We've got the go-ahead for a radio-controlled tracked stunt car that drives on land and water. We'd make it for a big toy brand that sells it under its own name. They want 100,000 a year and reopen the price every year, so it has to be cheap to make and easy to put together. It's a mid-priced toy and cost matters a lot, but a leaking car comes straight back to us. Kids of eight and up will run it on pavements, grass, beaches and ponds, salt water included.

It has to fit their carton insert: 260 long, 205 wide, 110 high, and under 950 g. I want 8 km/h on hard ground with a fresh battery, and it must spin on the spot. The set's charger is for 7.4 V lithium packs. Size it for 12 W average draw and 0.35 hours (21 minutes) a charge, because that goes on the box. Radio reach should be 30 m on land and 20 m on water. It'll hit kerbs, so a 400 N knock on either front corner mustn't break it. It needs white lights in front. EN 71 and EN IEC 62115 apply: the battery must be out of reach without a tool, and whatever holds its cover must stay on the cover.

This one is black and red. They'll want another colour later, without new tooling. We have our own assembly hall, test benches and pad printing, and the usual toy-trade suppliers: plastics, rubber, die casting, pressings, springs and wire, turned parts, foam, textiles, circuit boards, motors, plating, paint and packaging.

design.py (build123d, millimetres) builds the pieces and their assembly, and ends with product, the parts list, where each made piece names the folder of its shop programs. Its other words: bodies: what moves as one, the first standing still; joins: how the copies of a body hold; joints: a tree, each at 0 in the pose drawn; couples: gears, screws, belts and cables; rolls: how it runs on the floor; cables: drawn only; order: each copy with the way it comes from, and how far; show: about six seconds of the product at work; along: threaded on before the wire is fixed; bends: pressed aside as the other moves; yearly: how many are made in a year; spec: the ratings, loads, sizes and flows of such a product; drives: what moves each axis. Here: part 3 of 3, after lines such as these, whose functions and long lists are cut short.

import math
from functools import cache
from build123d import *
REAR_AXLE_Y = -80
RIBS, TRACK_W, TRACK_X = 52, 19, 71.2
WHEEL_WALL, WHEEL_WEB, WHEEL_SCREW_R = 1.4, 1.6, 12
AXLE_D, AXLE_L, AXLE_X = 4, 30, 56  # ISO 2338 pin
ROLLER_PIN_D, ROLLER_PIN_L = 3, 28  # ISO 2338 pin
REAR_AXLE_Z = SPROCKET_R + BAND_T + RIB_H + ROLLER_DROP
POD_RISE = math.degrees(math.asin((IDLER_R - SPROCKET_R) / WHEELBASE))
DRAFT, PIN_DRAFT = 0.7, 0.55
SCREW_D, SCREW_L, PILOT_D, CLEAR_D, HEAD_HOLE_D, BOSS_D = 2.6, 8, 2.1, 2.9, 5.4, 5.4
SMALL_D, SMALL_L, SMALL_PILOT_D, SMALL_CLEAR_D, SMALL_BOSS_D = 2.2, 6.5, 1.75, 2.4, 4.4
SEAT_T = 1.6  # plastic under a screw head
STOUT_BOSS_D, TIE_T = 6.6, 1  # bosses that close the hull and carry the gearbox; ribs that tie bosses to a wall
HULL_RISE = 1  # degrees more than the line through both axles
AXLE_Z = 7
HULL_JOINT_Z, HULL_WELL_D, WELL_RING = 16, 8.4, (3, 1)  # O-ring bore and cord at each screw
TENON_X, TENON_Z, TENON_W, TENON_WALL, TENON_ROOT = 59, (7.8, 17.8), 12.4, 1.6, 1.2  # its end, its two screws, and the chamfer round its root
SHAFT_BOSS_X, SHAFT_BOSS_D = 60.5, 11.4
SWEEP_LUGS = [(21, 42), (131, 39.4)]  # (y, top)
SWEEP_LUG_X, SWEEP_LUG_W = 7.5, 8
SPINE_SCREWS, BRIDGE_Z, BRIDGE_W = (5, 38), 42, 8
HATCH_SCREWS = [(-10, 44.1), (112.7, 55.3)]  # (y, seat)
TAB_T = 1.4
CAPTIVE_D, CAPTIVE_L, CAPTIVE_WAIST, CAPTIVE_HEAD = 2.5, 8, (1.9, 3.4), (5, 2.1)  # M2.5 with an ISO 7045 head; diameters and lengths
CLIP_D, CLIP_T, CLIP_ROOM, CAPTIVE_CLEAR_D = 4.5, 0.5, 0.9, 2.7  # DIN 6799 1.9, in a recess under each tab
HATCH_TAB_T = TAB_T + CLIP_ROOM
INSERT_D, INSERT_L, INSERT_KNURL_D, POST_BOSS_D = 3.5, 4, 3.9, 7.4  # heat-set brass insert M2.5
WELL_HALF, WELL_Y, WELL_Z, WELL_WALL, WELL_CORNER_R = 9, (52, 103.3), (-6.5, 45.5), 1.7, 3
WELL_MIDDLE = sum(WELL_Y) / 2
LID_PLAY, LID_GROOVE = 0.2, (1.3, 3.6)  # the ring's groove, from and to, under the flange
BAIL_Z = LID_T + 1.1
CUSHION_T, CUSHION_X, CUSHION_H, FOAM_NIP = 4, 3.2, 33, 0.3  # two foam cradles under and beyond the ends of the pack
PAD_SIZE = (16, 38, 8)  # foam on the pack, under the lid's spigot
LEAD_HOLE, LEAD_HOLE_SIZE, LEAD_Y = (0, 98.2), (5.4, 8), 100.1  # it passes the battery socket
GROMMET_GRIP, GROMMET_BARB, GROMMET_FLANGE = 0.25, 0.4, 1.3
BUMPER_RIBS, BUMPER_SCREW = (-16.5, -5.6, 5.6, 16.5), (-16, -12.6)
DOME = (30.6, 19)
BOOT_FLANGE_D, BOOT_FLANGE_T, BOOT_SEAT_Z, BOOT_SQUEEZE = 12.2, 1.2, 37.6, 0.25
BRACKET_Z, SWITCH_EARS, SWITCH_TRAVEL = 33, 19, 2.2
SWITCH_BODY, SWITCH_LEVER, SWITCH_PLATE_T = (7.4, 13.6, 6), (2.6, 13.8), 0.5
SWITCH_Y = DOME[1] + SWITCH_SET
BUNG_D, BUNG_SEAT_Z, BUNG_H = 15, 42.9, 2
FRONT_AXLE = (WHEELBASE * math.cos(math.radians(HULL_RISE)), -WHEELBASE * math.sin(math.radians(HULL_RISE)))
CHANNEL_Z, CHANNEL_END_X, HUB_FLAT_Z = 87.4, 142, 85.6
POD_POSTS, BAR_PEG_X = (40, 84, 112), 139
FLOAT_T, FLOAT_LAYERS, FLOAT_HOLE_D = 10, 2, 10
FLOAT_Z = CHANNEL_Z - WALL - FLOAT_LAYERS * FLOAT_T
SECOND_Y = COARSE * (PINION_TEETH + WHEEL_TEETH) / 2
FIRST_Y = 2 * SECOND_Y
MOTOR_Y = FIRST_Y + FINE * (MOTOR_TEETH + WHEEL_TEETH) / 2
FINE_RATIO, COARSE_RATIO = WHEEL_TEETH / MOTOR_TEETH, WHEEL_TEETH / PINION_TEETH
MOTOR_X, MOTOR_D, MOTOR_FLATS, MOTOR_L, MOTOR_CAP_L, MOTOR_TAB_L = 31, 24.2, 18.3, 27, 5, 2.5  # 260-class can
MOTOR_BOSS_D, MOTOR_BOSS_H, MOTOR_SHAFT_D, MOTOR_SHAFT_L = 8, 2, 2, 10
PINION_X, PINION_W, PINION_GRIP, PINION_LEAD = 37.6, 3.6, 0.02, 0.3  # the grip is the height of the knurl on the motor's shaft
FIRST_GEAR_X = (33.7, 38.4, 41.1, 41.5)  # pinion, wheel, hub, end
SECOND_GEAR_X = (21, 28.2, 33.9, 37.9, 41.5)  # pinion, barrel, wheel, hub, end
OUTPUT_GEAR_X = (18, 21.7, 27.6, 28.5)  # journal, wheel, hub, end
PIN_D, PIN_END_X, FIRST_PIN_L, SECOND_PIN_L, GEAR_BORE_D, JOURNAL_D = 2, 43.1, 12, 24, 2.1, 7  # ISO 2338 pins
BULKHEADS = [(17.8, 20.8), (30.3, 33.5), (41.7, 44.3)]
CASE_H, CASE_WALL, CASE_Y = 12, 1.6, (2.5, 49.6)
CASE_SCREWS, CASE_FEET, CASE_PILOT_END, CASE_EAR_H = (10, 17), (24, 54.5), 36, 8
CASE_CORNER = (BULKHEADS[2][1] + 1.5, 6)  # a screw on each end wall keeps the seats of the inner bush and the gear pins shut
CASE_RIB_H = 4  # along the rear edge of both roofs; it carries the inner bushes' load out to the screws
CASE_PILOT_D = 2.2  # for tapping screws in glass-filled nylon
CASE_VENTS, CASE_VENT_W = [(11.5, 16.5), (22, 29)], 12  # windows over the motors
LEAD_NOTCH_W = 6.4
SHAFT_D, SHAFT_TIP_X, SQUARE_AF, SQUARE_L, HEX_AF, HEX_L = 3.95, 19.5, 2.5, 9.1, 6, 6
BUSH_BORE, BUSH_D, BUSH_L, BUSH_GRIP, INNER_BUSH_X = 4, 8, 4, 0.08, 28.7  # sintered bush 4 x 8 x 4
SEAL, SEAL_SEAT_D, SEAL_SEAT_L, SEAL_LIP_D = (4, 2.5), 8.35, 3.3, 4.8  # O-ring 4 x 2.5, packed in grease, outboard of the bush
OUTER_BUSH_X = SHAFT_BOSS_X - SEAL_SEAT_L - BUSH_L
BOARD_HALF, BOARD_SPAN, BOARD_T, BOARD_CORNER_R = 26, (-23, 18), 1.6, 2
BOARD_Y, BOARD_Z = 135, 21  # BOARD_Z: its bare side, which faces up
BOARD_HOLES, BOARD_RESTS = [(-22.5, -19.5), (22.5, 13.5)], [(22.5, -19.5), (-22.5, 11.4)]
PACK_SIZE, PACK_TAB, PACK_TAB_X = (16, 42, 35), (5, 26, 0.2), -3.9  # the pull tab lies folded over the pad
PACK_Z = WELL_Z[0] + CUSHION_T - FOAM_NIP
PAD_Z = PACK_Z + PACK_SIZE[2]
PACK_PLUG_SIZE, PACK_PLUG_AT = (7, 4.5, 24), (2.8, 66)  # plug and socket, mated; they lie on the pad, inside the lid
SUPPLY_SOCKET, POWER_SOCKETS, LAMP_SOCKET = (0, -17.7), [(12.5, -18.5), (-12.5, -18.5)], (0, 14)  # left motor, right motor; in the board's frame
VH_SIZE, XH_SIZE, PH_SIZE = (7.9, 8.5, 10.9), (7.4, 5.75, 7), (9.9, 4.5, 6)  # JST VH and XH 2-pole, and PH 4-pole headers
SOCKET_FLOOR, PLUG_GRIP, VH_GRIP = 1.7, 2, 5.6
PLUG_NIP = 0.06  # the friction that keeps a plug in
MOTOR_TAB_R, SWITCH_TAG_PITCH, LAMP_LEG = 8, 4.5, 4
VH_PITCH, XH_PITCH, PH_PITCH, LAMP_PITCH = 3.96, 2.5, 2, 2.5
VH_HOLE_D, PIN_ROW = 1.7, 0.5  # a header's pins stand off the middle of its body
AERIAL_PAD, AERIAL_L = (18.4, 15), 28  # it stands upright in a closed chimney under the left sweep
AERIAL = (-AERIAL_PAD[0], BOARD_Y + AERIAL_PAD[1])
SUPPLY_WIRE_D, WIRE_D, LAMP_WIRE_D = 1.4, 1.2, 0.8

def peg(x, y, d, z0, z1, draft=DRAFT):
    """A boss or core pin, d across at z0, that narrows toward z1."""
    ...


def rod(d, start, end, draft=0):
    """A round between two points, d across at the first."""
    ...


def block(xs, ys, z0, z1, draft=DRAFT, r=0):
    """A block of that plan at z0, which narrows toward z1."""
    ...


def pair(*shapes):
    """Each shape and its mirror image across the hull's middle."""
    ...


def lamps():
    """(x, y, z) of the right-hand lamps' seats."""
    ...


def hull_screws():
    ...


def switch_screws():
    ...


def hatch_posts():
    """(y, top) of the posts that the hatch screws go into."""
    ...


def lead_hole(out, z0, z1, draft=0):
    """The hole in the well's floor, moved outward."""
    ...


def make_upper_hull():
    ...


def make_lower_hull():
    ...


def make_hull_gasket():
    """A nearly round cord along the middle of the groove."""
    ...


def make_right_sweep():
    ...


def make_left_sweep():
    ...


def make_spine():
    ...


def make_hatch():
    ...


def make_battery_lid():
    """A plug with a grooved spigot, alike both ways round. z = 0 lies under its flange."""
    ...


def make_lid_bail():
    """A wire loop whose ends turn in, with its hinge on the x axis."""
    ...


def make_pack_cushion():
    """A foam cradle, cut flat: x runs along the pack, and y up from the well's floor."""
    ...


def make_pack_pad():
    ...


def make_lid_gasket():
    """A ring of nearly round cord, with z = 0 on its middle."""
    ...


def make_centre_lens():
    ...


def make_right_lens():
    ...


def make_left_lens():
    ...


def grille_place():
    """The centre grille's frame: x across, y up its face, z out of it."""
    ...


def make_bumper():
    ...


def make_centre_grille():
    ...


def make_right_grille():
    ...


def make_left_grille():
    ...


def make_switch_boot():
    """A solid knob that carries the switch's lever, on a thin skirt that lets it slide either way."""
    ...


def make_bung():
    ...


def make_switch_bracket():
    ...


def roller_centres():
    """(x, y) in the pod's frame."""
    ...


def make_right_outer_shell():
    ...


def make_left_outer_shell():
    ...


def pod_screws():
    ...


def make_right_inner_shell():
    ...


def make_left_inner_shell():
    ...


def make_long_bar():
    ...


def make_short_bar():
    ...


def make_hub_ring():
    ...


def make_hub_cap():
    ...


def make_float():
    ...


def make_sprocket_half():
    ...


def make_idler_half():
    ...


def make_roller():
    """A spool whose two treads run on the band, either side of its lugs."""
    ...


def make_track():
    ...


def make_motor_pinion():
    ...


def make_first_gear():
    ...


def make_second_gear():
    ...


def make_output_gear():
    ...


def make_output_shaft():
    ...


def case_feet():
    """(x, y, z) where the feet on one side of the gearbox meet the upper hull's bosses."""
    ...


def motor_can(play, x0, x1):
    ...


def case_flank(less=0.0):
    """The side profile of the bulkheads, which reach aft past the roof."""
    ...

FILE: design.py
@cache
def case_half():
    """Half the gearbox, from the plane of its axles upward: a roof, a front wall, and bulkheads with half of each seat."""
    roof, (aft, fore) = CASE_H - CASE_WALL, CASE_Y
    inner, middle, outer = BULKHEADS
    seat = lambda d, y, x0, x1: rod(d, (x0, y, 0), (x1, y, 0))
    with BuildPart() as case:
        add(block((-outer[1], outer[1]), (aft, fore), 0, CASE_H))
        add(block((-outer[1], outer[1]), (aft, aft + CASE_WALL), 0, CASE_H + CASE_RIB_H))
        add(block((-outer[0], outer[0]), (-10, fore - CASE_WALL), 0, roof), mode=Mode.SUBTRACT)
        for xs in (inner, middle):
            add(pair(block(xs, (-7, fore - 1), 0, roof + 0.5, -0.5) & case_flank()))
        add(pair(block((8.4, 9.8), (CASE_SCREWS[1] + 1.8, fore - 1), 0, roof + 0.5, -0.5), block((MOTOR_X - MOTOR_L - 1.5, MOTOR_X - MOTOR_L - 0.1), (MOTOR_Y - 4, MOTOR_Y + 4), 4.6, roof + 0.5, -0.5)))
        seats = [motor_can(0, 5, MOTOR_X + 1) & block((0, MOTOR_X + 0.1), (0, 80), -1, CASE_H, PIN_DRAFT), seat(MOTOR_BOSS_D + 0.1, MOTOR_Y, MOTOR_X - 1, middle[1] + 1), seat(MOTOR_SHAFT_D + 1, MOTOR_Y, 40, MOTOR_X + MOTOR_SHAFT_L + 1)]
        seats += [seat(PIN_D, FIRST_Y, MOTOR_X - 1, PIN_END_X + 0.1), seat(PIN_D, SECOND_Y, PIN_END_X - SECOND_PIN_L - 0.1, PIN_END_X + 0.1), seat(10, SECOND_Y, middle[0] - 1, middle[1] + 1)]
        seats += [seat(JOURNAL_D + 0.4, 0, inner[0] - 1, inner[1] + 1), seat(BUSH_D, 0, middle[0] - 1, INNER_BUSH_X + BUSH_L), seat(BUSH_BORE + 1.4, 0, middle[0], middle[1] + 1)]
        vents = [block(xs, (MOTOR_Y - CASE_VENT_W / 2, MOTOR_Y + CASE_VENT_W / 2), CASE_H, roof - 0.2) for xs in CASE_VENTS]
        for cut in seats + vents:
            add(pair(cut), mode=Mode.SUBTRACT)
    return case.part


def case_screws():
    return [(side * x, y) for x, y in (CASE_SCREWS, (CASE_FEET[0] + 9, CASE_Y[1] + 2.6), CASE_CORNER) for side in (-1, 1)]


def make_gearbox_frame():
    with BuildPart() as frame:
        add(case_half().mirror(Plane.XY))
        add([peg(x, y, BOSS_D + 0.4, 0, -CASE_H + 0.5 if y < CASE_Y[1] else -CASE_EAR_H, -DRAFT if (abs(x), y) == CASE_SCREWS else DRAFT) for x, y in case_screws()])
        x, y, z = case_feet()[0]
        add(pair(peg(x, y, HEAD_HOLE_D + 3, 0, z), block((x - 2, x + 2), (CASE_Y[1] - 1, y), 0, z + 0.5)))
        add(pair(peg(x, y, HEAD_HOLE_D, z + SEAT_T, 0, -DRAFT)), mode=Mode.SUBTRACT)
        add([peg(x, y, CASE_PILOT_D, 0, -CASE_H + 2 if y < CASE_Y[1] else -CASE_EAR_H - 1, PIN_DRAFT) for x, y in case_screws()], mode=Mode.SUBTRACT)
        add(pair(*(peg(x, y, CLEAR_D, z - 1, z + 2, -0.3) for x, y, z in case_feet())), mode=Mode.SUBTRACT)
        add(pair(peg(sum(BULKHEADS[2]) / 2, MOTOR_Y + 7, 1.4, 0, 1.6, 3)))
    return frame.part


def lead_notch():
    """Open to the cover's edge, so that it goes over motors that already have their leads and plugs."""
    return block((-LEAD_NOTCH_W / 2, LEAD_NOTCH_W / 2), (CASE_Y[1] - 3, CASE_Y[1] + 2), 0, CASE_H + 1, -3)


def make_gearbox_cover():
    with BuildPart() as cover:
        add(case_half())
        for x, y in case_screws():
            if y < CASE_Y[1]:
                add(peg(x, y, STOUT_BOSS_D, 0, SEAT_T, 2) if (abs(x), y) == CASE_CORNER else peg(x, y, HEAD_HOLE_D + 2.6, 0, CASE_H - 0.5, -DRAFT))
                add(peg(x, y, HEAD_HOLE_D, SEAT_T, CASE_H + 1, -DRAFT), mode=Mode.SUBTRACT)
            else:
                add(block((x - 3.4, x + 3.4), (CASE_Y[1] - 1, y + 3.4), 0, SEAT_T, 2))
        add([peg(x, y, CLEAR_D, -1, 3, -0.3) for x, y in case_screws()], mode=Mode.SUBTRACT)
        add(pair(peg(sum(BULKHEADS[2]) / 2, MOTOR_Y + 7, 1.5, 0, 2, 3)), mode=Mode.SUBTRACT)
        x, y, _ = case_feet()[1]
        add(pair(peg(x, y, HEAD_HOLE_D + 0.4, CASE_H + 1, CASE_H - 3)), mode=Mode.SUBTRACT)  # the driver's way to the rear feet
        add(lead_notch(), mode=Mode.SUBTRACT)
    return cover.part


# ---------------------------------------------------------------- board and bought parts

STANDING, HANGING = (Align.CENTER, Align.CENTER, Align.MIN), (Align.CENTER, Align.CENTER, Align.MAX)


def make_board():
    """The bare board. It hangs parts down, so its x runs against the hull's."""
    with BuildPart() as board:
        with BuildSketch():
            with Locations((0, sum(BOARD_SPAN) / 2)):
                RectangleRounded(2 * BOARD_HALF, BOARD_SPAN[1] - BOARD_SPAN[0], BOARD_CORNER_R)
            with Locations(*((-x, y) for x, y in BOARD_HOLES)):
                Circle(SMALL_CLEAR_D / 2, mode=Mode.SUBTRACT)
            with Locations((SUPPLY_SOCKET[0], SUPPLY_SOCKET[1] + PIN_ROW)), GridLocations(VH_PITCH, 0, 2, 1):
                Circle(VH_HOLE_D / 2, mode=Mode.SUBTRACT)
        extrude(amount=BOARD_T)
    return board.part


def make_socket(size):
    """A JST header, open at the top, with its keyway."""
    w, d, h = size
    with BuildPart() as socket:
        Box(w, d, h, align=STANDING)
        with Locations((0, 0, SOCKET_FLOOR)):
            Box(w - 1.4, d - 1.4, h, align=STANDING, mode=Mode.SUBTRACT)
        with Locations((0, -d / 2, SOCKET_FLOOR + 1)):
            Box(1.4, 2, h, align=STANDING, mode=Mode.SUBTRACT)
    return socket.part


def make_plug(size, grip=PLUG_GRIP):
    w, d, h = size
    with BuildPart() as plug:
        with Locations((0, 0, SOCKET_FLOOR)):
            Box(w - 1.4 + PLUG_NIP, d - 1.4, h - SOCKET_FLOOR, align=STANDING)
        with Locations((0, 0.8 - d / 2, SOCKET_FLOOR + 1.2)):
            Box(1.2, 1.2, h - SOCKET_FLOOR - 1.2, align=STANDING)
        with Locations((0, 0, h)):
            Box(w - 0.2, d - 1.4, grip, align=STANDING)
    return plug.part


def make_motor():
    with BuildPart() as motor:
        for less, top, length in ((0, 0, MOTOR_L - MOTOR_CAP_L), (0.6, MOTOR_CAP_L - MOTOR_L, MOTOR_CAP_L)):
            with BuildSketch(Plane.XY.offset(top)):
                Circle((MOTOR_D - less) / 2)
                Rectangle(MOTOR_D + 1, MOTOR_FLATS - less, mode=Mode.INTERSECT)
            extrude(amount=-length)
        fillet(motor.faces().sort_by(Axis.Z)[-1].edges(), 0.9)
        Cylinder(MOTOR_BOSS_D / 2, MOTOR_BOSS_H, align=STANDING)
        Cylinder(MOTOR_SHAFT_D / 2 + 0.02, 2 * MOTOR_BOSS_H + 12, mode=Mode.SUBTRACT)
        with Locations((0, 0, -MOTOR_L)):
            Cylinder(MOTOR_BOSS_D / 2, 1.7, align=HANGING)
            with GridLocations(2 * MOTOR_TAB_R, 0, 2, 1):
                Box(0.4, 2.4, MOTOR_TAB_L, align=HANGING)
    return motor.part


def make_motor_shaft():
    with BuildPart() as shaft:
        with Locations((0, 0, -MOTOR_BOSS_H - 5.9)):
            Cylinder(MOTOR_SHAFT_D / 2, MOTOR_SHAFT_L + MOTOR_BOSS_H + 5.9, align=STANDING)
        chamfer(shaft.edges().group_by(Axis.Z)[-1], 0.2)
        with Locations((0, 0, MOTOR_SHAFT_L - 0.3)):
            Cylinder((MOTOR_SHAFT_D + PINION_GRIP) / 2, PINION_W, align=HANGING)
    return shaft.part


def make_screw(d, length):
    """A pan-head tapping screw with a cross recess."""
    head_r, head_h = 0.945 * d, 0.83 * d
    with BuildPart() as screw:
        with BuildSketch(Plane.XZ):
            Polygon((0, -length), (0.1 * d, -length), (d / 2, 0.8 * d - length), (d / 2, 0), (head_r, 0), (head_r, 0.55 * head_h), (0.67 * head_r, head_h), (0, head_h), align=None)
        revolve(axis=Axis.Z)
        with BuildSketch(Plane.XY.offset(head_h)):
            Rectangle(d, 0.22 * d)
            Rectangle(0.22 * d, d)
        extrude(amount=-0.55 * head_h, mode=Mode.SUBTRACT)
    return screw.part

def make_captive_screw():
    """A pan-head machine screw with a cross recess, waisted under its head for a clip."""
    r, (waist_d, waist_l), (head_d, head_h) = CAPTIVE_D / 2, CAPTIVE_WAIST, CAPTIVE_HEAD
    with BuildPart() as screw:
        with BuildSketch(Plane.XZ):
            Polygon((0, -CAPTIVE_L), (r - 0.3, -CAPTIVE_L), (r, 0.3 - CAPTIVE_L), (r, -waist_l), (waist_d / 2, -waist_l), (waist_d / 2, 0), (head_d / 2, 0), (head_d / 2, 0.45 * head_h),
                    (0.3 * head_d, head_h), (0, head_h), align=None)
        revolve(axis=Axis.Z)
        with BuildSketch(Plane.XY.offset(head_h)):
            Rectangle(CAPTIVE_D, 0.22 * CAPTIVE_D)
            Rectangle(0.22 * CAPTIVE_D, CAPTIVE_D)
        extrude(amount=-0.55 * head_h, mode=Mode.SUBTRACT)
    return screw.part


def make_clip():
    """A DIN 6799 clip, open toward +x."""
    with BuildPart() as clip:
        with BuildSketch():
            Circle(CLIP_D / 2)
            Circle(CAPTIVE_WAIST[0] / 2, mode=Mode.SUBTRACT)
            Rectangle(CLIP_D, CAPTIVE_WAIST[0] - 0.26, align=(Align.MIN, Align.CENTER), mode=Mode.SUBTRACT)
        extrude(amount=CLIP_T)
    return clip.part


def make_insert():
    with BuildPart() as insert:
        Cylinder(INSERT_D / 2, INSERT_L, align=HANGING)
        Cylinder(CAPTIVE_D / 2, 3 * INSERT_L, mode=Mode.SUBTRACT)
    return insert.part


def make_pin(d, length):
    with BuildPart() as pin:
        Cylinder(d / 2, length, align=STANDING)
        chamfer(pin.edges().filter_by(GeomType.CIRCLE), d / 10)
    return pin.part


def make_bush():
    with BuildPart() as bush:
        Cylinder(BUSH_D / 2, BUSH_L, align=STANDING)
        Cylinder(BUSH_BORE / 2, 3 * BUSH_L, mode=Mode.SUBTRACT)
        chamfer(bush.edges().filter_by(GeomType.CIRCLE), 0.2)
    return bush.part


def make_o_ring(bore, cord):
    with BuildPart() as ring:
        Torus((bore + cord) / 2, cord / 2)
    return ring.part


def make_lamp():
    """A 3 mm LED with z = 0 under its flange."""
    with BuildPart() as lamp:
        Cylinder(1.9, 1, align=STANDING)
        Cylinder(1.5, 3.7, align=STANDING)
        with Locations((0, 0, 3.7)):
            Sphere(1.5)
        with GridLocations(LAMP_PITCH, 0, 2, 1):
            Box(0.5, 0.5, LAMP_LEG, align=HANGING)
    return lamp.part


def make_switch_body():
    """A slide switch with z = 0 on its mounting plate and the lever's way along y."""
    w, length, h = SWITCH_BODY
    with BuildPart() as body:
        with BuildSketch():
            SlotCenterToCenter(SWITCH_EARS, 5.4, rotation=90)
            with GridLocations(0, SWITCH_EARS, 1, 2):
                Circle(SMALL_CLEAR_D / 2, mode=Mode.SUBTRACT)
        extrude(amount=-SWITCH_PLATE_T)
        Box(w, length, h, align=HANGING)
        Box(SWITCH_LEVER[0] + 0.1, SWITCH_LEVER[0] + SWITCH_TRAVEL, 2, mode=Mode.SUBTRACT)
        with Locations((0, 0, -0.7)):
            Box(SWITCH_LEVER[0] + 1.6, SWITCH_LEVER[0] + SWITCH_TRAVEL + 4.2, 2.1, align=HANGING, mode=Mode.SUBTRACT)
        with Locations((0, 0, -h)):
            with GridLocations(0, SWITCH_TAG_PITCH, 1, 3):
                Box(1.6, 0.4, 2.2, align=HANGING)
    return body.part


def make_switch_lever():
    w, h = SWITCH_LEVER
    with BuildPart() as lever:
        with Locations((0, 0, -0.75)):
            Box(w + 1.5, w + 4, 2, align=HANGING)
            Box(w, w, h + 0.75, align=STANDING)
        chamfer(lever.faces().sort_by(Axis.Z)[-1].edges(), 0.5)
    return lever.part


def make_pack():
    with BuildPart() as pack:
        Box(*PACK_SIZE, align=STANDING)
        fillet(pack.edges().filter_by(Axis.Y), 2.5)
        w, length, t = PACK_TAB
        with Locations((PACK_TAB_X, -PACK_SIZE[1] / 2, PACK_SIZE[2] + PAD_SIZE[2])):
            Box(w, t, PAD_SIZE[2] + 1, align=(Align.CENTER, Align.MIN, Align.MAX))
            Box(w, length, t, align=(Align.CENTER, Align.MIN, Align.MIN))
    return pack.part


def make_pack_plug():
    """The pack's two-pole plug, pushed into the socket on the vehicle's lead."""
    w, d, h = PACK_PLUG_SIZE
    with BuildPart() as plug:
        Box(w, d, h / 2, align=STANDING)
        Box(w - 1, d - 1, h, align=STANDING)
    return plug.part


def make_lead_seal():
    """A grommet on the supply lead, pushed into the well's floor from below. z = 0 lies on its flange."""
    with BuildPart() as seal:
        add([lead_hole(GROMMET_FLANGE, 0, -1.5), lead_hole(GROMMET_GRIP, 0, WELL_WALL), lead_hole(GROMMET_GRIP + GROMMET_BARB, WELL_WALL, WELL_WALL + 1.2, 35)])
        with Locations((0, LEAD_Y)):
            with GridLocations(SUPPLY_WIRE_D + 0.6, 0, 2, 1):
                Cylinder(SUPPLY_WIRE_D / 2, 10, mode=Mode.SUBTRACT)
    return seal.part


# ---------------------------------------------------------------- where the pieces stand

CASE = Location((0, REAR_AXLE_Y, REAR_AXLE_Z), (POD_RISE + HULL_RISE, 0, 0))
HULL = CASE * Location((0, 0, -AXLE_Z))
POD = CASE * Plane.YZ.location
BOARD = HULL * Location((0, BOARD_Y, BOARD_Z), (0, 180, 0))
SWITCH = HULL * Location((-DOME[0], SWITCH_Y, BRACKET_Z - SEAT_T))
SIDES = (-1, 1)  # left, right
UP, DOWN, AHEAD, TURNED_OVER = (0, 0, 0), (180, 0, 0), (-90, 0, 0), Location((0, 0, 0), (0, 180, 0))
GEARBOX = CASE * TURNED_OVER
PACK_PLUG_Z = PAD_Z + PAD_SIZE[2] + PACK_PLUG_SIZE[1] / 2


def on_hull(x, y, z, facing=UP):
    return HULL * Location((x, y, z), facing)


def outboard(side, x, y=0, z=0, spin=0):
    """A frame on one side of the gearbox or in a pod, whose z points outward."""
    return CASE * Location((side * x, y, z), (spin, 0, 0)) * Plane.YZ.location * Location((0, 0, 0), UP if side > 0 else DOWN)


def wheel_halves(centre):
    """Both halves of the left wheel, then of the right."""
    return [outboard(side, TRACK_X, *centre, 90 - HULL_RISE + 90 * (1 - side)) * flip for side in SIDES for flip in (Location(), TURNED_OVER)]


if __name__ == "__main__":
    screw, small_screw, bush, lamp = make_screw(SCREW_D, SCREW_L), make_screw(SMALL_D, SMALL_L), make_bush(), make_lamp()
    motor, motor_shaft, pinion, first_gear, second_gear, output_gear = make_motor(), make_motor_shaft(), make_motor_pinion(), make_first_gear(), make_second_gear(), make_output_gear()
    output_shaft, sprocket_half, idler_half, track, foam = make_output_shaft(), make_sprocket_half(), make_idler_half(), make_track(), make_float()
    long_bar, short_bar, hub_ring, hub_cap = make_long_bar(), make_short_bar(), make_hub_ring(), make_hub_cap()
    first_pin, second_pin, axle = make_pin(PIN_D, FIRST_PIN_L), make_pin(PIN_D, SECOND_PIN_L), make_pin(AXLE_D, AXLE_L)
    shaft_seal, well_ring, power_socket, power_plug = make_o_ring(*SEAL), make_o_ring(*WELL_RING), make_socket(XH_SIZE), make_plug(XH_SIZE)
    roller, roller_pin, cushion = make_roller(), make_pin(ROLLER_PIN_D, ROLLER_PIN_L), make_pack_cushion()
    captive_screw, clip, insert = make_captive_screw(), make_clip(), make_insert()
    spins = [-HULL_RISE * ratio for ratio in (1, -COARSE_RATIO, COARSE_RATIO ** 2, -FINE_RATIO * COARSE_RATIO ** 2)]
    assembly = Compound(children=[
        HULL * make_lower_hull(),  # Lower hull-1
        HULL * make_upper_hull(),  # Upper hull-1
        HULL * make_hull_gasket(),  # Hull gasket-1
        *[on_hull(x, y, HULL_JOINT_Z - 0.375 * WELL_RING[1]) * well_ring for x, y in hull_screws()],  # Screw seal
        *[on_hull(x, y, HULL_JOINT_Z - SEAT_T - WELL_RING[1], DOWN) * screw for x, y in hull_screws()],  # Hull screw
        HULL * make_left_sweep(),  # Left sweep-1
        HULL * make_right_sweep(),  # Right sweep-1
        *[on_hull(side * SWEEP_LUG_X, y, top) * screw for side in SIDES for y, top in SWEEP_LUGS],  # Sweep screw
        HULL * make_spine(),  # Spine-1
        *[on_hull(0, y, BRIDGE_Z + SEAT_T) * screw for y in SPINE_SCREWS],  # Spine screw
        HULL * make_hatch(),  # Hatch-1
        *[on_hull(0, y, seat) * captive_screw for y, seat in HATCH_SCREWS],  # Hatch screw
        *[on_hull(0, y, seat - HATCH_TAB_T) * clip for y, seat in HATCH_SCREWS],  # Hatch clip
        *[on_hull(0, y, top) * insert for y, top in hatch_posts()],  # Hatch insert
        on_hull(0, WELL_MIDDLE, WELL_Z[1]) * make_battery_lid(),  # Battery lid-1
        on_hull(0, WELL_MIDDLE, WELL_Z[1] - sum(LID_GROOVE) / 2) * make_lid_gasket(),  # Lid gasket-1
        on_hull(0, WELL_MIDDLE, WELL_Z[1] + BAIL_Z) * make_lid_bail(),  # Lid bail-1
        *[on_hull(x, WELL_MIDDLE, WELL_Z[0]) * Plane.YZ.location * cushion for x in (-CUSHION_X - CUSHION_T, CUSHION_X)],  # Pack cushion
        on_hull(0, WELL_MIDDLE, PACK_Z) * make_pack(),  # Battery pack-1
        on_hull(0, WELL_MIDDLE, PAD_Z) * make_pack_pad(),  # Pack pad-1
        on_hull(*PACK_PLUG_AT, PACK_PLUG_Z, AHEAD) * make_pack_plug(),  # Battery plug-1
        on_hull(0, 0, WELL_Z[0] - WELL_WALL) * make_lead_seal(),  # Lead seal-1
        HULL * make_centre_lens(),  # Centre lens-1
        HULL * make_left_lens(),  # Left lens-1
        HULL * make_right_lens(),  # Right lens-1
        *[on_hull(side * x, y - 1, z, AHEAD) * lamp for x, y, z in lamps() for side in SIDES],  # Lamp
        HULL * make_bumper(),  # Bumper-1
        on_hull(0, BUMPER_SCREW[0], BUMPER_SCREW[1] - TAB_T, DOWN) * screw,  # Bumper screw-1
        HULL * grille_place() * make_centre_grille(),  # Centre grille-1
        HULL * make_left_grille(),  # Left grille-1
        HULL * make_right_grille(),  # Right grille-1
        on_hull(-DOME[0], DOME[1], BOOT_SEAT_Z + BOOT_SQUEEZE / 2) * make_switch_boot(),  # Switch boot-1
        on_hull(-DOME[0], SWITCH_Y, BRACKET_Z) * make_switch_bracket(),  # Switch bracket-1
        SWITCH * make_switch_body(),  # Power switch-1
        SWITCH * Location((0, -SWITCH_TRAVEL / 2, 0)) * make_switch_lever(),  # Switch lever-1
        *[on_hull(x, y, BRACKET_Z - SEAT_T - SWITCH_PLATE_T, DOWN) * small_screw for x, y in switch_screws()],  # Switch screw
        on_hull(*DOME, BUNG_SEAT_Z) * make_bung(),  # Bung-1
        BOARD * make_board(),  # Board-1
        *[on_hull(x, BOARD_Y + y, BOARD_Z - BOARD_T, DOWN) * small_screw for x, y in BOARD_HOLES],  # Board screw
        BOARD * Location((*SUPPLY_SOCKET, BOARD_T)) * make_socket(VH_SIZE),  # Supply socket-1
        BOARD * Location((*SUPPLY_SOCKET, BOARD_T)) * make_plug(VH_SIZE, VH_GRIP),  # Supply plug-1
        *[BOARD * Location((x, y, BOARD_T)) * power_socket for x, y in POWER_SOCKETS],  # Power socket
        *[BOARD * Location((x, y, BOARD_T)) * power_plug for x, y in POWER_SOCKETS],  # Power plug
        BOARD * Location((*LAMP_SOCKET, BOARD_T)) * make_socket(PH_SIZE),  # Lamp socket-1
        BOARD * Location((*LAMP_SOCKET, BOARD_T)) * make_plug(PH_SIZE),  # Lamp plug-1
        GEARBOX * make_gearbox_frame(),  # Gearbox frame-1
        GEARBOX * make_gearbox_cover(),  # Gearbox cover-1
        *[GEARBOX * Location((x, y, SEAT_T)) * screw for x, y in case_screws()],  # Gearbox screw
        *[GEARBOX * Location((side * x, y, z + SEAT_T)) * screw for x, y, z in case_feet() for side in SIDES],  # Foot screw
        *[outboard(side, MOTOR_X, MOTOR_Y) * motor for side in SIDES],  # Motor
        *[outboard(side, MOTOR_X, MOTOR_Y) * motor_shaft for side in SIDES],  # Motor shaft
        *[outboard(side, PINION_X, MOTOR_Y, 0, spins[3]) * pinion for side in SIDES],  # Motor pinion
        *[outboard(side, FIRST_GEAR_X[0], FIRST_Y, 0, spins[2]) * first_gear for side in SIDES],  # First gear
        *[outboard(side, SECOND_GEAR_X[0], SECOND_Y, 0, spins[1]) * second_gear for side in SIDES],  # Second gear
        *[outboard(side, OUTPUT_GEAR_X[0], 0, 0, spins[0]) * output_gear for side in SIDES],  # Output gear
        *[outboard(side, PIN_END_X - FIRST_PIN_L, FIRST_Y) * first_pin for side in SIDES],  # First gear pin
        *[outboard(side, PIN_END_X - SECOND_PIN_L, SECOND_Y) * second_pin for side in SIDES],  # Second gear pin
        *[outboard(side, SHAFT_TIP_X, 0, 0, spins[0] + 90) * output_shaft for side in SIDES],  # Output shaft
        *[outboard(side, INNER_BUSH_X) * bush for side in SIDES],  # Inner bush
        *[outboard(side, OUTER_BUSH_X) * bush for side in SIDES],  # Outer bush
        *[outboard(side, SHAFT_BOSS_X - SEAL_SEAT_L / 2) * shaft_seal for side in SIDES],  # Shaft seal
        POD * make_left_inner_shell(),  # Left inner shell-1
        POD * make_right_inner_shell(),  # Right inner shell-1
        *[outboard(side, TENON_X + SEAT_T, y, z) * screw for side in SIDES for y, z in pod_screws()],  # Pod screw
        *[place * sprocket_half for place in wheel_halves((0, 0))],  # Sprocket half
        *[place * Location((-WHEEL_SCREW_R, 0, WHEEL_WEB)) * screw for place in wheel_halves((0, 0))],  # Sprocket screw
        *[place * idler_half for place in wheel_halves(FRONT_AXLE)],  # Idler half
        *[place * Location((-WHEEL_SCREW_R, 0, WHEEL_WEB)) * screw for place in wheel_halves(FRONT_AXLE)],  # Idler screw
        *[outboard(side, AXLE_X, *FRONT_AXLE) * axle for side in SIDES],  # Idler axle
        *[outboard(side, TRACK_X - ROLLER_PIN_L / 2, *centre) * roller_pin for side in SIDES for centre in roller_centres()],  # Roller pin
        *[outboard(side, TRACK_X, *centre) * roller for side in SIDES for centre in roller_centres()],  # Roller
        *[POD * Location((0, 0, side * (FLOAT_Z + (k + 0.5) * FLOAT_T) - FLOAT_T / 2)) * foam for side in SIDES for k in range(FLOAT_LAYERS)],  # Float
        *[outboard(side, TRACK_X, 0, 0, -HULL_RISE) * track for side in SIDES],  # Track
        POD * make_left_outer_shell(),  # Left outer shell-1
        POD * make_right_outer_shell(),  # Right outer shell-1
        *[outboard(side, TRACK_X + SEAT_T, y) * screw for side in SIDES for y in POD_POSTS],  # Shell screw
        *[outboard(side, CHANNEL_Z) * long_bar for side in SIDES],  # Long bar
        *[outboard(side, CHANNEL_Z) * short_bar for side in SIDES],  # Short bar
        *[outboard(side, HUB_FLAT_Z) * hub_ring for side in SIDES],  # Hub ring
        *[outboard(side, HUB_FLAT_Z) * hub_cap for side in SIDES],  # Hub cap
    ])


# ---------------------------------------------------------------- the product

def spot(x, y, z):
    """A point of the hull's frame, on the floor's."""
    return [round(v, 3) for v in on_hull(x, y, z).position]


def way(x, y, z):
    return [round(v, 5) for v in (on_hull(x, y, z).position - HULL.position).normalized()]


def copies(name, *numbers):
    return [f"{name}-{n}" for n in numbers]


def put(names, direction=None, travel=40):
    return {"put": [names] if isinstance(names, str) else names, **({"from": way(*direction), "travel": travel} if direction else {})}


def wire(d, colour, *points):
    """A lead through points of the hull's frame, each with its heading."""
    return {"d": d, "finish": f"{colour} plastic", "through": [["hull", spot(*p), way(*heading)] for p, heading in points]}


ABOVE, BELOW, FORE, AFT = (0, 0, 1), (0, 0, -1), (0, 1, 0), (0, -1, 0)
BLACK, RED, MILKY = "#161616 plastic", "#dc2430 plastic", "#e6e6f2 plastic"
NAMED_SIDES = [("left", "Left", -1, 1), ("right", "Right", 1, 2)]  # name, in a piece's name, sign of x, copy number
MOTOR_NAME = "brushed DC motor 260, 7.4 V, 22000 rpm, stall 0.013 N m at 4 A, with knurled shaft and 100 nF suppression capacitors"
SWITCH_NAME = "slide switch SPDT with detent, 6 A 28 V, 2.2 mm travel, ears 19 mm"

made = {name: {"folder": name.lower().replace(" ", "_"), "material": material, "finish": finish} for names, material, finish in [
    (["Upper hull", "Lower hull", "Spine", "Hatch", "Battery lid", "Bumper", "Switch bracket", "Left inner shell", "Right inner shell", "Left outer shell", "Right outer shell",
      "Long bar", "Short bar", "Hub cap"], "ABS", BLACK),
    (["Left sweep", "Right sweep", "Centre grille", "Left grille", "Right grille", "Hub ring"], "ABS", RED),
    (["Gearbox frame", "Gearbox cover"], "PA6-GF30", "grey plastic"),  # they seat the hot motor cans
    (["Centre lens", "Left lens", "Right lens"], "PC", MILKY),
    (["First gear", "Second gear", "Output gear"], "acetal (POM)", "white plastic"),
    (["Sprocket half", "Idler half", "Roller"], "acetal (POM)", BLACK),
    (["Hull gasket", "Lid gasket", "Lead seal"], "silicone", "white rubber"),
    (["Switch boot", "Bung"], "silicone", "black rubber"),
    (["Track"], "TPE", "#e63238 plastic"),
    (["Float", "Pack cushion", "Pack pad"], "foam", "white foam"),
    (["Motor pinion"], "brass C360", "brass"),
    (["Output shaft", "Lid bail"], "stainless steel 304", "stainless steel"),
    (["Board"], "FR4", "green")] for name in names}
bought = {
    **{f"{name} screw": {"bought": f"TAPPING {SCREW_D}x{SCREW_L}", "material": "stainless steel 304", "finish": "stainless steel"}
       for name in ("Hull", "Sweep", "Spine", "Bumper", "Gearbox", "Foot", "Pod", "Sprocket", "Idler", "Shell")},
    **{f"{name} screw": {"bought": f"TAPPING {SMALL_D}x{SMALL_L}", "material": "stainless steel 304", "finish": "stainless steel"} for name in ("Switch", "Board")},
    **{name: {"bought": f"ISO2338 {d}x{length}", "material": "stainless steel 304", "finish": "stainless steel"}
       for name, d, length in (("First gear pin", PIN_D, FIRST_PIN_L), ("Second gear pin", PIN_D, SECOND_PIN_L), ("Idler axle", AXLE_D, AXLE_L), ("Roller pin", ROLLER_PIN_D, ROLLER_PIN_L))},
    **{name: {"bought": "sintered bronze bush 4 x 8 x 4", "material": "sintered bronze SINT-A50, oil-soaked", "finish": "bronze", "grams": 1} for name in ("Inner bush", "Outer bush")},
    **{name: {"bought": f"ORING {bore}x{cord}", "material": "rubber NBR", "finish": "black rubber"} for name, (bore, cord) in (("Shaft seal", SEAL), ("Screw seal", WELL_RING))},
    "Hatch screw": {"bought": f"captive pan-head screw M{CAPTIVE_D} x {CAPTIVE_L}, waisted, cross recess", "material": "stainless steel 304", "finish": "stainless steel", "grams": 0.5,
                    "threads": [{"male": True, "d": CAPTIVE_D, "pitch": 0.45, "from": [0, 0, -CAPTIVE_WAIST[1]], "to": [0, 0, -CAPTIVE_L]}]},
    "Hatch clip": {"bought": f"DIN6799 {CAPTIVE_WAIST[0]}", "material": "stainless spring steel 301", "finish": "stainless steel", "flexible": True},
    "Hatch insert": {"bought": f"knurled heat-set insert M{CAPTIVE_D} x {INSERT_L}, {INSERT_KNURL_D} over the knurl, for a {INSERT_D} hole", "material": "brass C360", "finish": "brass", "grams": 0.2,
                     "threads": [{"male": False, "d": CAPTIVE_D, "pitch": 0.45, "from": [0, 0, 0], "to": [0, 0, -INSERT_L]}]},
    "Motor": {"bought": MOTOR_NAME, "material": "steel", "finish": "zinc steel", "grams": 36},
    "Motor shaft": {"bought": MOTOR_NAME, "material": "steel", "finish": "steel", "grams": 0.5},
    "Power switch": {"bought": SWITCH_NAME, "material": "steel", "finish": "zinc steel", "grams": 2},
    "Switch lever": {"bought": SWITCH_NAME, "material": "acetal (POM)", "finish": "black plastic", "grams": 0.2},
    "Battery pack": {"bought": "lithium polymer battery pack 2S, 7.4 V, 0.8 Ah, 15 C, with pull tab, and a protection and balancing board with its thermistor, cut-off at 60 deg C", "finish": "blue plastic", "grams": 51},
    "Battery plug": {"bought": "Micro-Fit 3.0 plug and socket, 2 poles, 7 A, keyed", "material": "PA6", "finish": "black plastic", "grams": 1},
    "Lamp": {"bought": "LED 3", "finish": "clear"},
    "Supply socket": {"bought": "JST VH header, 2 poles, 10 A", "material": "PA6", "finish": "white plastic", "grams": 0.7},
    "Supply plug": {"bought": "JST VH plug, 2 poles, 10 A", "material": "PA6", "finish": "white plastic", "grams": 0.7},
    "Power socket": {"bought": "JST XH header, 2 poles, 3 A", "material": "PA6", "finish": "white plastic", "grams": 0.3},
    "Power plug": {"bought": "JST XH plug, 2 poles, 3 A", "material": "PA6", "finish": "white plastic", "grams": 0.2},
    "Lamp socket": {"bought": "JST PH header, 4 poles, 2 A", "material": "PA6", "finish": "white plastic", "grams": 0.3},
    "Lamp plug": {"bought": "JST PH plug, 4 poles, 2 A", "material": "PA6", "finish": "white plastic", "grams": 0.2}}

bodies, joints, couples, drives, gear_steps, pod_steps = {"hull": ["Lower hull-1"], "switch lever": ["Switch lever-1"]}, [], [], [], [], []
SOCKETS = [("Supply", 1), ("Power", 1), ("Power", 2), ("Lamp", 1)]
joins = [["Centre lens-1", "Upper hull-1", "glue"], ["Centre grille-1", "Bumper-1", "glue"],
         *([plug, "Upper hull-1", "press"] for plug in ("Bung-1", "Lead seal-1")),  # their barbs also catch behind the wall
         ["Lid gasket-1", "Battery lid-1", "press"],  # stretched into its groove
         ["Lid bail-1", "Battery lid-1", "linked"],
         *([insert_copy, "Upper hull-1", "press"] for insert_copy in copies("Hatch insert", 1, 2)),  # pressed in hot
         *([cushion_copy, "Upper hull-1", "glue"] for cushion_copy in copies("Pack cushion", 1, 2)), ["Pack pad-1", "Battery pack-1", "glue"],
         ["Battery plug-1", "Pack pad-1", "rests"],  # it hangs on its leads
         *([lamp_copy, "Upper hull-1", "glue"] for lamp_copy in copies("Lamp", 1, 2, 3, 4)),
         *([f"{kind} socket-{n}", "Board-1", "solder"] for kind, n in SOCKETS),
         *([f"{kind} plug-{n}", f"{kind} socket-{n}", "press"] for kind, n in SOCKETS)]  # friction locks
for name, title, side, n in NAMED_SIDES:
    out, inward, outer, inner, three = (side, 0, 0), (-side, 0, 0), 2 * n - 1, 2 * n, range(3 * n - 2, 3 * n + 1)
    for part, members, centre in [
            ("sprocket", [f"Output shaft-{n}", f"Output gear-{n}", *copies("Sprocket half", outer, inner), *copies("Sprocket screw", outer, inner)], (0, 0)),
            ("second gear", [f"Second gear-{n}"], (SECOND_Y, 0)), ("first gear", [f"First gear-{n}"], (FIRST_Y, 0)), ("rotor", [f"Motor shaft-{n}", f"Motor pinion-{n}"], (MOTOR_Y, 0)),
            ("idler", [*copies("Idler half", outer, inner), *copies("Idler screw", outer, inner)], FRONT_AXLE),
            *((f"roller {k}", [roller_copy], centre) for k, (roller_copy, centre) in enumerate(zip(copies("Roller", *three), roller_centres()), 1))]:
        bodies[f"{name} {part}"] = members
        joints.append({"name": f"{name} {part}", "type": "hinge", "on": "hull", "moves": f"{name} {part}", "axis": [-1, 0, 0],
                       "at": spot(side * (PINION_X if part in ("second gear", "first gear", "rotor") else TRACK_X), centre[0], AXLE_Z + centre[1])})
    couples += [{"follows": f"{name} second gear", "drive": f"{name} sprocket", "ratio": -COARSE_RATIO, "between": [f"Second gear-{n}", f"Output gear-{n}"]},
                {"follows": f"{name} first gear", "drive": f"{name} second gear", "ratio": -COARSE_RATIO, "between": [f"First gear-{n}", f"Second gear-{n}"]},
                {"follows": f"{name} rotor", "drive": f"{name} first gear", "ratio": -FINE_RATIO, "between": [f"Motor pinion-{n}", f"First gear-{n}"]},
                *({"follows": f"{name} idler", "drive": f"{name} sprocket", "between": [f"Idler half-{half}", f"Sprocket half-{half}"], "belt": f"Track-{n}"} for half in (outer, inner)),
                *({"follows": f"{name} roller {k}", "drive": f"{name} sprocket", "between": [roller_copy, f"Sprocket half-{outer}"], "belt": f"Track-{n}"}
                  for k, roller_copy in enumerate(copies("Roller", *three), 1))]
    drives.append({"joint": f"{name} sprocket", "by": [f"Motor-{n}", f"Motor shaft-{n}"], "rated": 0.045, "peak": 0.105, "speed": 6290, "brake": False})
    joins += [[f"Motor pinion-{n}", f"Motor shaft-{n}", "press"], [f"Outer bush-{n}", "Upper hull-1", "press"], [f"{title} lens-1", "Upper hull-1", "glue"], [f"{title} grille-1", "Upper hull-1", "glue"],
              *([f"{trim}-{n}", f"{title} outer shell-1", how] for trim, how in (("Long bar", "press"), ("Short bar", "press"), ("Hub ring", "glue"), ("Hub cap", "glue"))),
              [f"Float-{2 * n}", f"{title} outer shell-1", "glue"]]  # the outer float has a self-adhesive back
    spindle = lambda stage: {"group": f"{name} {stage.lower()} spindle", "steps": [put(f"{stage} gear-{n}"), put(f"{stage} gear pin-{n}", out)]}
    gear_steps += [{"group": f"{name} train", "steps": [
        put(f"Output gear-{n}"), put(f"Inner bush-{n}", out), spindle("Second"), put(f"@{name} second spindle", FORE), spindle("First"), put(f"@{name} first spindle", FORE),
        {"group": f"{name} motor", "steps": [put([f"Motor-{n}", f"Motor shaft-{n}"]), put(f"Motor pinion-{n}", out)]}, put(f"@{name} motor", FORE)]}, put(f"@{name} train", BELOW)]
    wheel = lambda kind, *core: [put(f"{kind} half-{inner}"), *core, put(f"{kind} half-{outer}", out), put(f"{kind} screw-{outer}", out), put(f"{kind} screw-{inner}", inward)]
    pod_steps += [put(f"{title} inner shell-1", out), put(copies("Pod screw", *range(4 * n - 3, 4 * n + 1)), out),
                  {"group": f"{name} sprocket", "steps": wheel("Sprocket", put(f"Output shaft-{n}", out, 70))}, put(f"@{name} sprocket", out, 70),
                  put(f"Idler axle-{n}", out), {"group": f"{name} idler", "steps": wheel("Idler")}, put(f"@{name} idler", out),
                  put(copies("Roller pin", *three), out), put(copies("Roller", *three), out),
                  put(f"Float-{2 * n - 1}", out), put(f"Float-{2 * n}", out),
                  {"put": [f"Track-{n}"], "in_place": "wound"},  # an endless band, stretched over the flanges
                  put(f"{title} outer shell-1", out), put(copies("Shell screw", *three), out), put([f"Long bar-{n}", f"Short bar-{n}", f"Hub ring-{n}"], out), put(f"Hub cap-{n}", out)]
joints.append({"name": "power switch", "type": "slide", "on": "hull", "moves": "switch lever", "at": spot(-DOME[0], SWITCH_Y, BRACKET_Z), "axis": way(*FORE), "range": [0, SWITCH_TRAVEL],
               "holds_by": ["Power switch-1", "Switch lever-1"]})

order = [
    put("Upper hull-1"), put(copies("Hatch insert", 1, 2), ABOVE), *(put(f"{part}-{n}", (side, 0, 0)) for *_, side, n in NAMED_SIDES for part in ("Outer bush", "Shaft seal")),
    put(copies("Lamp", 1, 2, 3, 4), AFT, 8), put("Switch boot-1", BELOW), put("Switch bracket-1", BELOW), put(["Power switch-1", "Switch lever-1"], BELOW), put(copies("Switch screw", 1, 2), BELOW),
    {"group": "board", "steps": [put("Board-1"), put([f"{kind} socket-{n}" for kind, n in SOCKETS], BELOW)]}, put("@board", BELOW), put(copies("Board screw", 1, 2), BELOW),
    {"group": "gearbox", "steps": [put("Gearbox frame-1"), *gear_steps, put("Gearbox cover-1", BELOW), put(copies("Gearbox screw", *range(1, 7)), BELOW)]},
    put("@gearbox", BELOW), put(copies("Foot screw", 1, 2, 3, 4), BELOW), put("Lead seal-1", BELOW), put([f"{kind} plug-{n}" for kind, n in SOCKETS], BELOW),
    {"group": "belly", "steps": [put("Lower hull-1"), put(["Hull gasket-1", *copies("Screw seal", *range(1, 9))], ABOVE)]},
    put("@belly", BELOW), put(copies("Hull screw", *range(1, 9)), BELOW, 50), put("Bung-1", ABOVE),
    put(["Centre lens-1", "Left lens-1", "Right lens-1"], FORE), put(["Left sweep-1", "Right sweep-1"], ABOVE, 60), put(copies("Sweep screw", 1, 2, 3, 4), ABOVE),
    put("Bumper-1", AFT), put("Bumper screw-1", BELOW), put(["Centre grille-1", "Left grille-1", "Right grille-1"], AFT), put("Spine-1", ABOVE), put(copies("Spine screw", 1, 2), ABOVE),
    *pod_steps,
    put(copies("Pack cushion", 1, 2), ABOVE, 70), {"group": "pack", "steps": [put("Battery pack-1"), put("Pack pad-1", FORE, 50)]}, put("@pack", ABOVE, 70), put("Battery plug-1", ABOVE),
    {"group": "lid", "steps": [put("Battery lid-1"), put("Lid gasket-1", BELOW), {"put": ["Lid bail-1"], "in_place": "opened"}]}, put("@lid", ABOVE),
    {"group": "hatch", "steps": [put("Hatch-1"), put(copies("Hatch screw", 1, 2), ABOVE), {"put": copies("Hatch clip", 1, 2), "path": [[0.8 * v for v in way(*BELOW)], [-20, 0, 0]]}]},
    put("@hatch", ABOVE)]

# Rails
#   VBAT, 7.4 V (8.4 V charged), 1.6 A mean and 5.1 A peak: pack and its protection board (9 A), battery plug (7 A), grommet, power switch (6 A), socket J1 (10 A), resettable fuse F1; 22 AWG leads.
#     Should the current limit fail, the pack's own resistance holds two stalled motors to about 6.4 A, which this path bears until F1 opens.
#   3V3, 30 mA: regulator U1, for the controller U2 and the 2.4 GHz receiver U3 with its wire aerial.
# Loads
#   Left motor: bridge Q1, Q2, Q5, Q6 (5.8 A), each gate worked by the controller, which chops at 2.5 A on shunt R1; socket J2 (3 A), two 24 AWG leads. Right motor: Q3, Q4, Q7, Q8, R2 and J3 likewise.
#   Lamps: two strings of two LEDs, 12 mA each from VBAT through a resistor, socket J4, 28 AWG leads.
#   There are no brakes or encoders; the controller senses only motor current, to limit it and to cut off a jammed track, and pack voltage. The power switch cuts both drives, and they stop when the radio signal is lost.
under_board = BOARD_Z - BOARD_T
supply_y, supply_z = BOARD_Y + SUPPLY_SOCKET[1], under_board - VH_SIZE[2] - VH_GRIP
plug_y, plug_z = BOARD_Y + POWER_SOCKETS[0][1], under_board - XH_SIZE[2] - PLUG_GRIP
lamp_plug_y, lamp_plug_z = BOARD_Y + LAMP_SOCKET[1], under_board - PH_SIZE[2] - PLUG_GRIP
lead_z, core = WELL_Z[0] - WELL_WALL - 2, (SUPPLY_WIRE_D + 0.6) / 2
(pack_plug_x, pack_plug_y), pack_lead_y = PACK_PLUG_AT, WELL_MIDDLE + PAD_SIZE[1] / 2 + 1
tag_x, tag_z, over_case = 0.8 - DOME[0], BRACKET_Z - SEAT_T - SWITCH_BODY[2] - 1.2, AXLE_Z + CASE_H + 2.5
LEFT, RIGHT = (-1, 0, 0), (1, 0, 0)


def from_battery_plug(k):
    """One core's way from the battery plug to under the well. Its loop lets plug and pack be lifted out."""
    z, turn_y, run_x = PACK_PLUG_Z - k * core, pack_plug_y - 4, -5.2
    return [((pack_plug_x + k * core, pack_plug_y, PACK_PLUG_Z), AFT), ((-1.2, turn_y - 4.4, z), LEFT), ((run_x, turn_y, z), FORE), ((run_x, LEAD_Y - 10, z), FORE),
            ((k * core - 2, LEAD_Y - 0.3, PAD_Z + 4), BELOW), ((k * core, LEAD_Y, WELL_Z[0] + CUSHION_H + 0.5), BELOW), ((k * core, LEAD_Y, lead_z), BELOW)]


cables = [
    *(wire(SUPPLY_WIRE_D, colour, ((x, pack_lead_y, PAD_Z), ABOVE), ((x, pack_lead_y, PACK_PLUG_Z - 5), ABOVE), ((x, pack_lead_y - 5, PACK_PLUG_Z), AFT), ((x, pack_plug_y + PACK_PLUG_SIZE[2], PACK_PLUG_Z), AFT))
      for colour, x in (("red", pack_plug_x - core), ("black", pack_plug_x + core))),
    wire(SUPPLY_WIRE_D, "black", *from_battery_plug(1), ((1.5, 109, lead_z - 6.8), FORE), ((VH_PITCH / 2, supply_y, supply_z), ABOVE)),
    wire(SUPPLY_WIRE_D, "red", *from_battery_plug(-1), ((-8, 97, lead_z - 5.3), (-1, -0.6, 0)), ((-17.5, 86, 7), (0, -0.7, 1)), ((-17.5, 70, over_case), AFT), ((-17.5, 52, over_case), AFT), ((-17.5, 34, tag_z), AFT),
         ((tag_x, SWITCH_Y + SWITCH_TAG_PITCH, tag_z), LEFT)),
    wire(SUPPLY_WIRE_D, "red", ((tag_x, SWITCH_Y, tag_z), RIGHT), ((-15, 32, tag_z), FORE), ((-15, 52, over_case), FORE), ((-15, 72, over_case), FORE), ((-20, 96, 6), (0, 1, -1)), ((-8, 113, -5), (1, 0.7, 0)),
         ((-VH_PITCH / 2, supply_y, supply_z), ABOVE))]
for side in SIDES:
    for colour, k in (("yellow", -1), ("blue", 1)):
        tab_x, tab_y, run_x, pin_x = side * (MOTOR_X - MOTOR_L - 2.1), MOTOR_Y + k * MOTOR_TAB_R, side * (1.5 + 0.7 * k), side * (POWER_SOCKETS[0][0] + k * XH_PITCH / 2)
        inside = [((run_x, y, -1), FORE) for y in (tab_y + 6, CASE_Y[1] - 5.6)] if k < 0 else []  # the rear tabs' leads run along the gearbox
        cables.append(wire(WIRE_D, colour, ((tab_x, tab_y, AXLE_Z - 1.2), BELOW), *inside, ((run_x, CASE_Y[1] - 1.2, -6), BELOW), ((run_x, WELL_Y[0] + 2, lead_z - 0.8), FORE),
                           ((pin_x, 102, lead_z - 9.8), FORE), ((pin_x, plug_y, plug_z), ABOVE)))
    (near_in, near_out), (far_in, far_out) = ([(side * (x + k * LAMP_PITCH / 2), y - 1 - LAMP_LEG, z) for k in (-1, 1)] for x, y, z in lamps())
    cables += [wire(LAMP_WIRE_D, "white", ((side * PH_PITCH / 2, lamp_plug_y, lamp_plug_z), BELOW), (near_in, FORE)),
               wire(LAMP_WIRE_D, "white", (near_out, AFT), ((side * 14, 149, 6), (side, 0, 0)), ((side * 28, 157, 8), (side * 0.8, 1, 0)), (far_in, FORE)),
               wire(LAMP_WIRE_D, "black", (far_out, AFT), ((side * 30, 155, 4), (-side * 0.8, -1, 0)), ((side * 11, lamp_plug_y, 3.5), (-side, 0, 0)), ((side * 1.5 * PH_PITCH, lamp_plug_y, lamp_plug_z), ABOVE))]
cables.append(wire(LAMP_WIRE_D, "grey", ((*AERIAL, BOARD_Z), ABOVE), ((*AERIAL, BOARD_Z + AERIAL_L), ABOVE)))

product = {
    "name": "RC amphibious tracked stunt car (toy)",
    "yearly": 100000,
    "pieces": {**made, **bought},
    "bodies": bodies,
    "joins": joins,
    "joints": joints,
    "couples": couples,
    "drives": drives,
    # The wheels run on the tracks, and only the tracks touch the floor
    "rolls": {"along": [0, 1, 0], "wheels": [[f"{name} {part.lower()}", *copies(f"{part} half", 2 * n - 1, 2 * n)] for name, _, _, n in NAMED_SIDES for part in ("Sprocket", "Idler")]},
    "bends": [["Switch boot-1", "Switch lever-1"]],
    "cables": cables,
    "order": order,
    "show": [{"move": {"power switch": SWITCH_TRAVEL}, "seconds": 0.5}, {"light": True, "seconds": 0.5},
             {"move": {"roll": 400}, "seconds": 2}, {"move": {"roll": -150}, "seconds": 2}, {"move": {"roll": 0}, "seconds": 1}],
    "spec": {"size": [180, 230, 100], "grams": 846, "volts": 7.4, "watts": 12, "run_hours": 0.35, "use": "toy, outdoor, wet"},
}
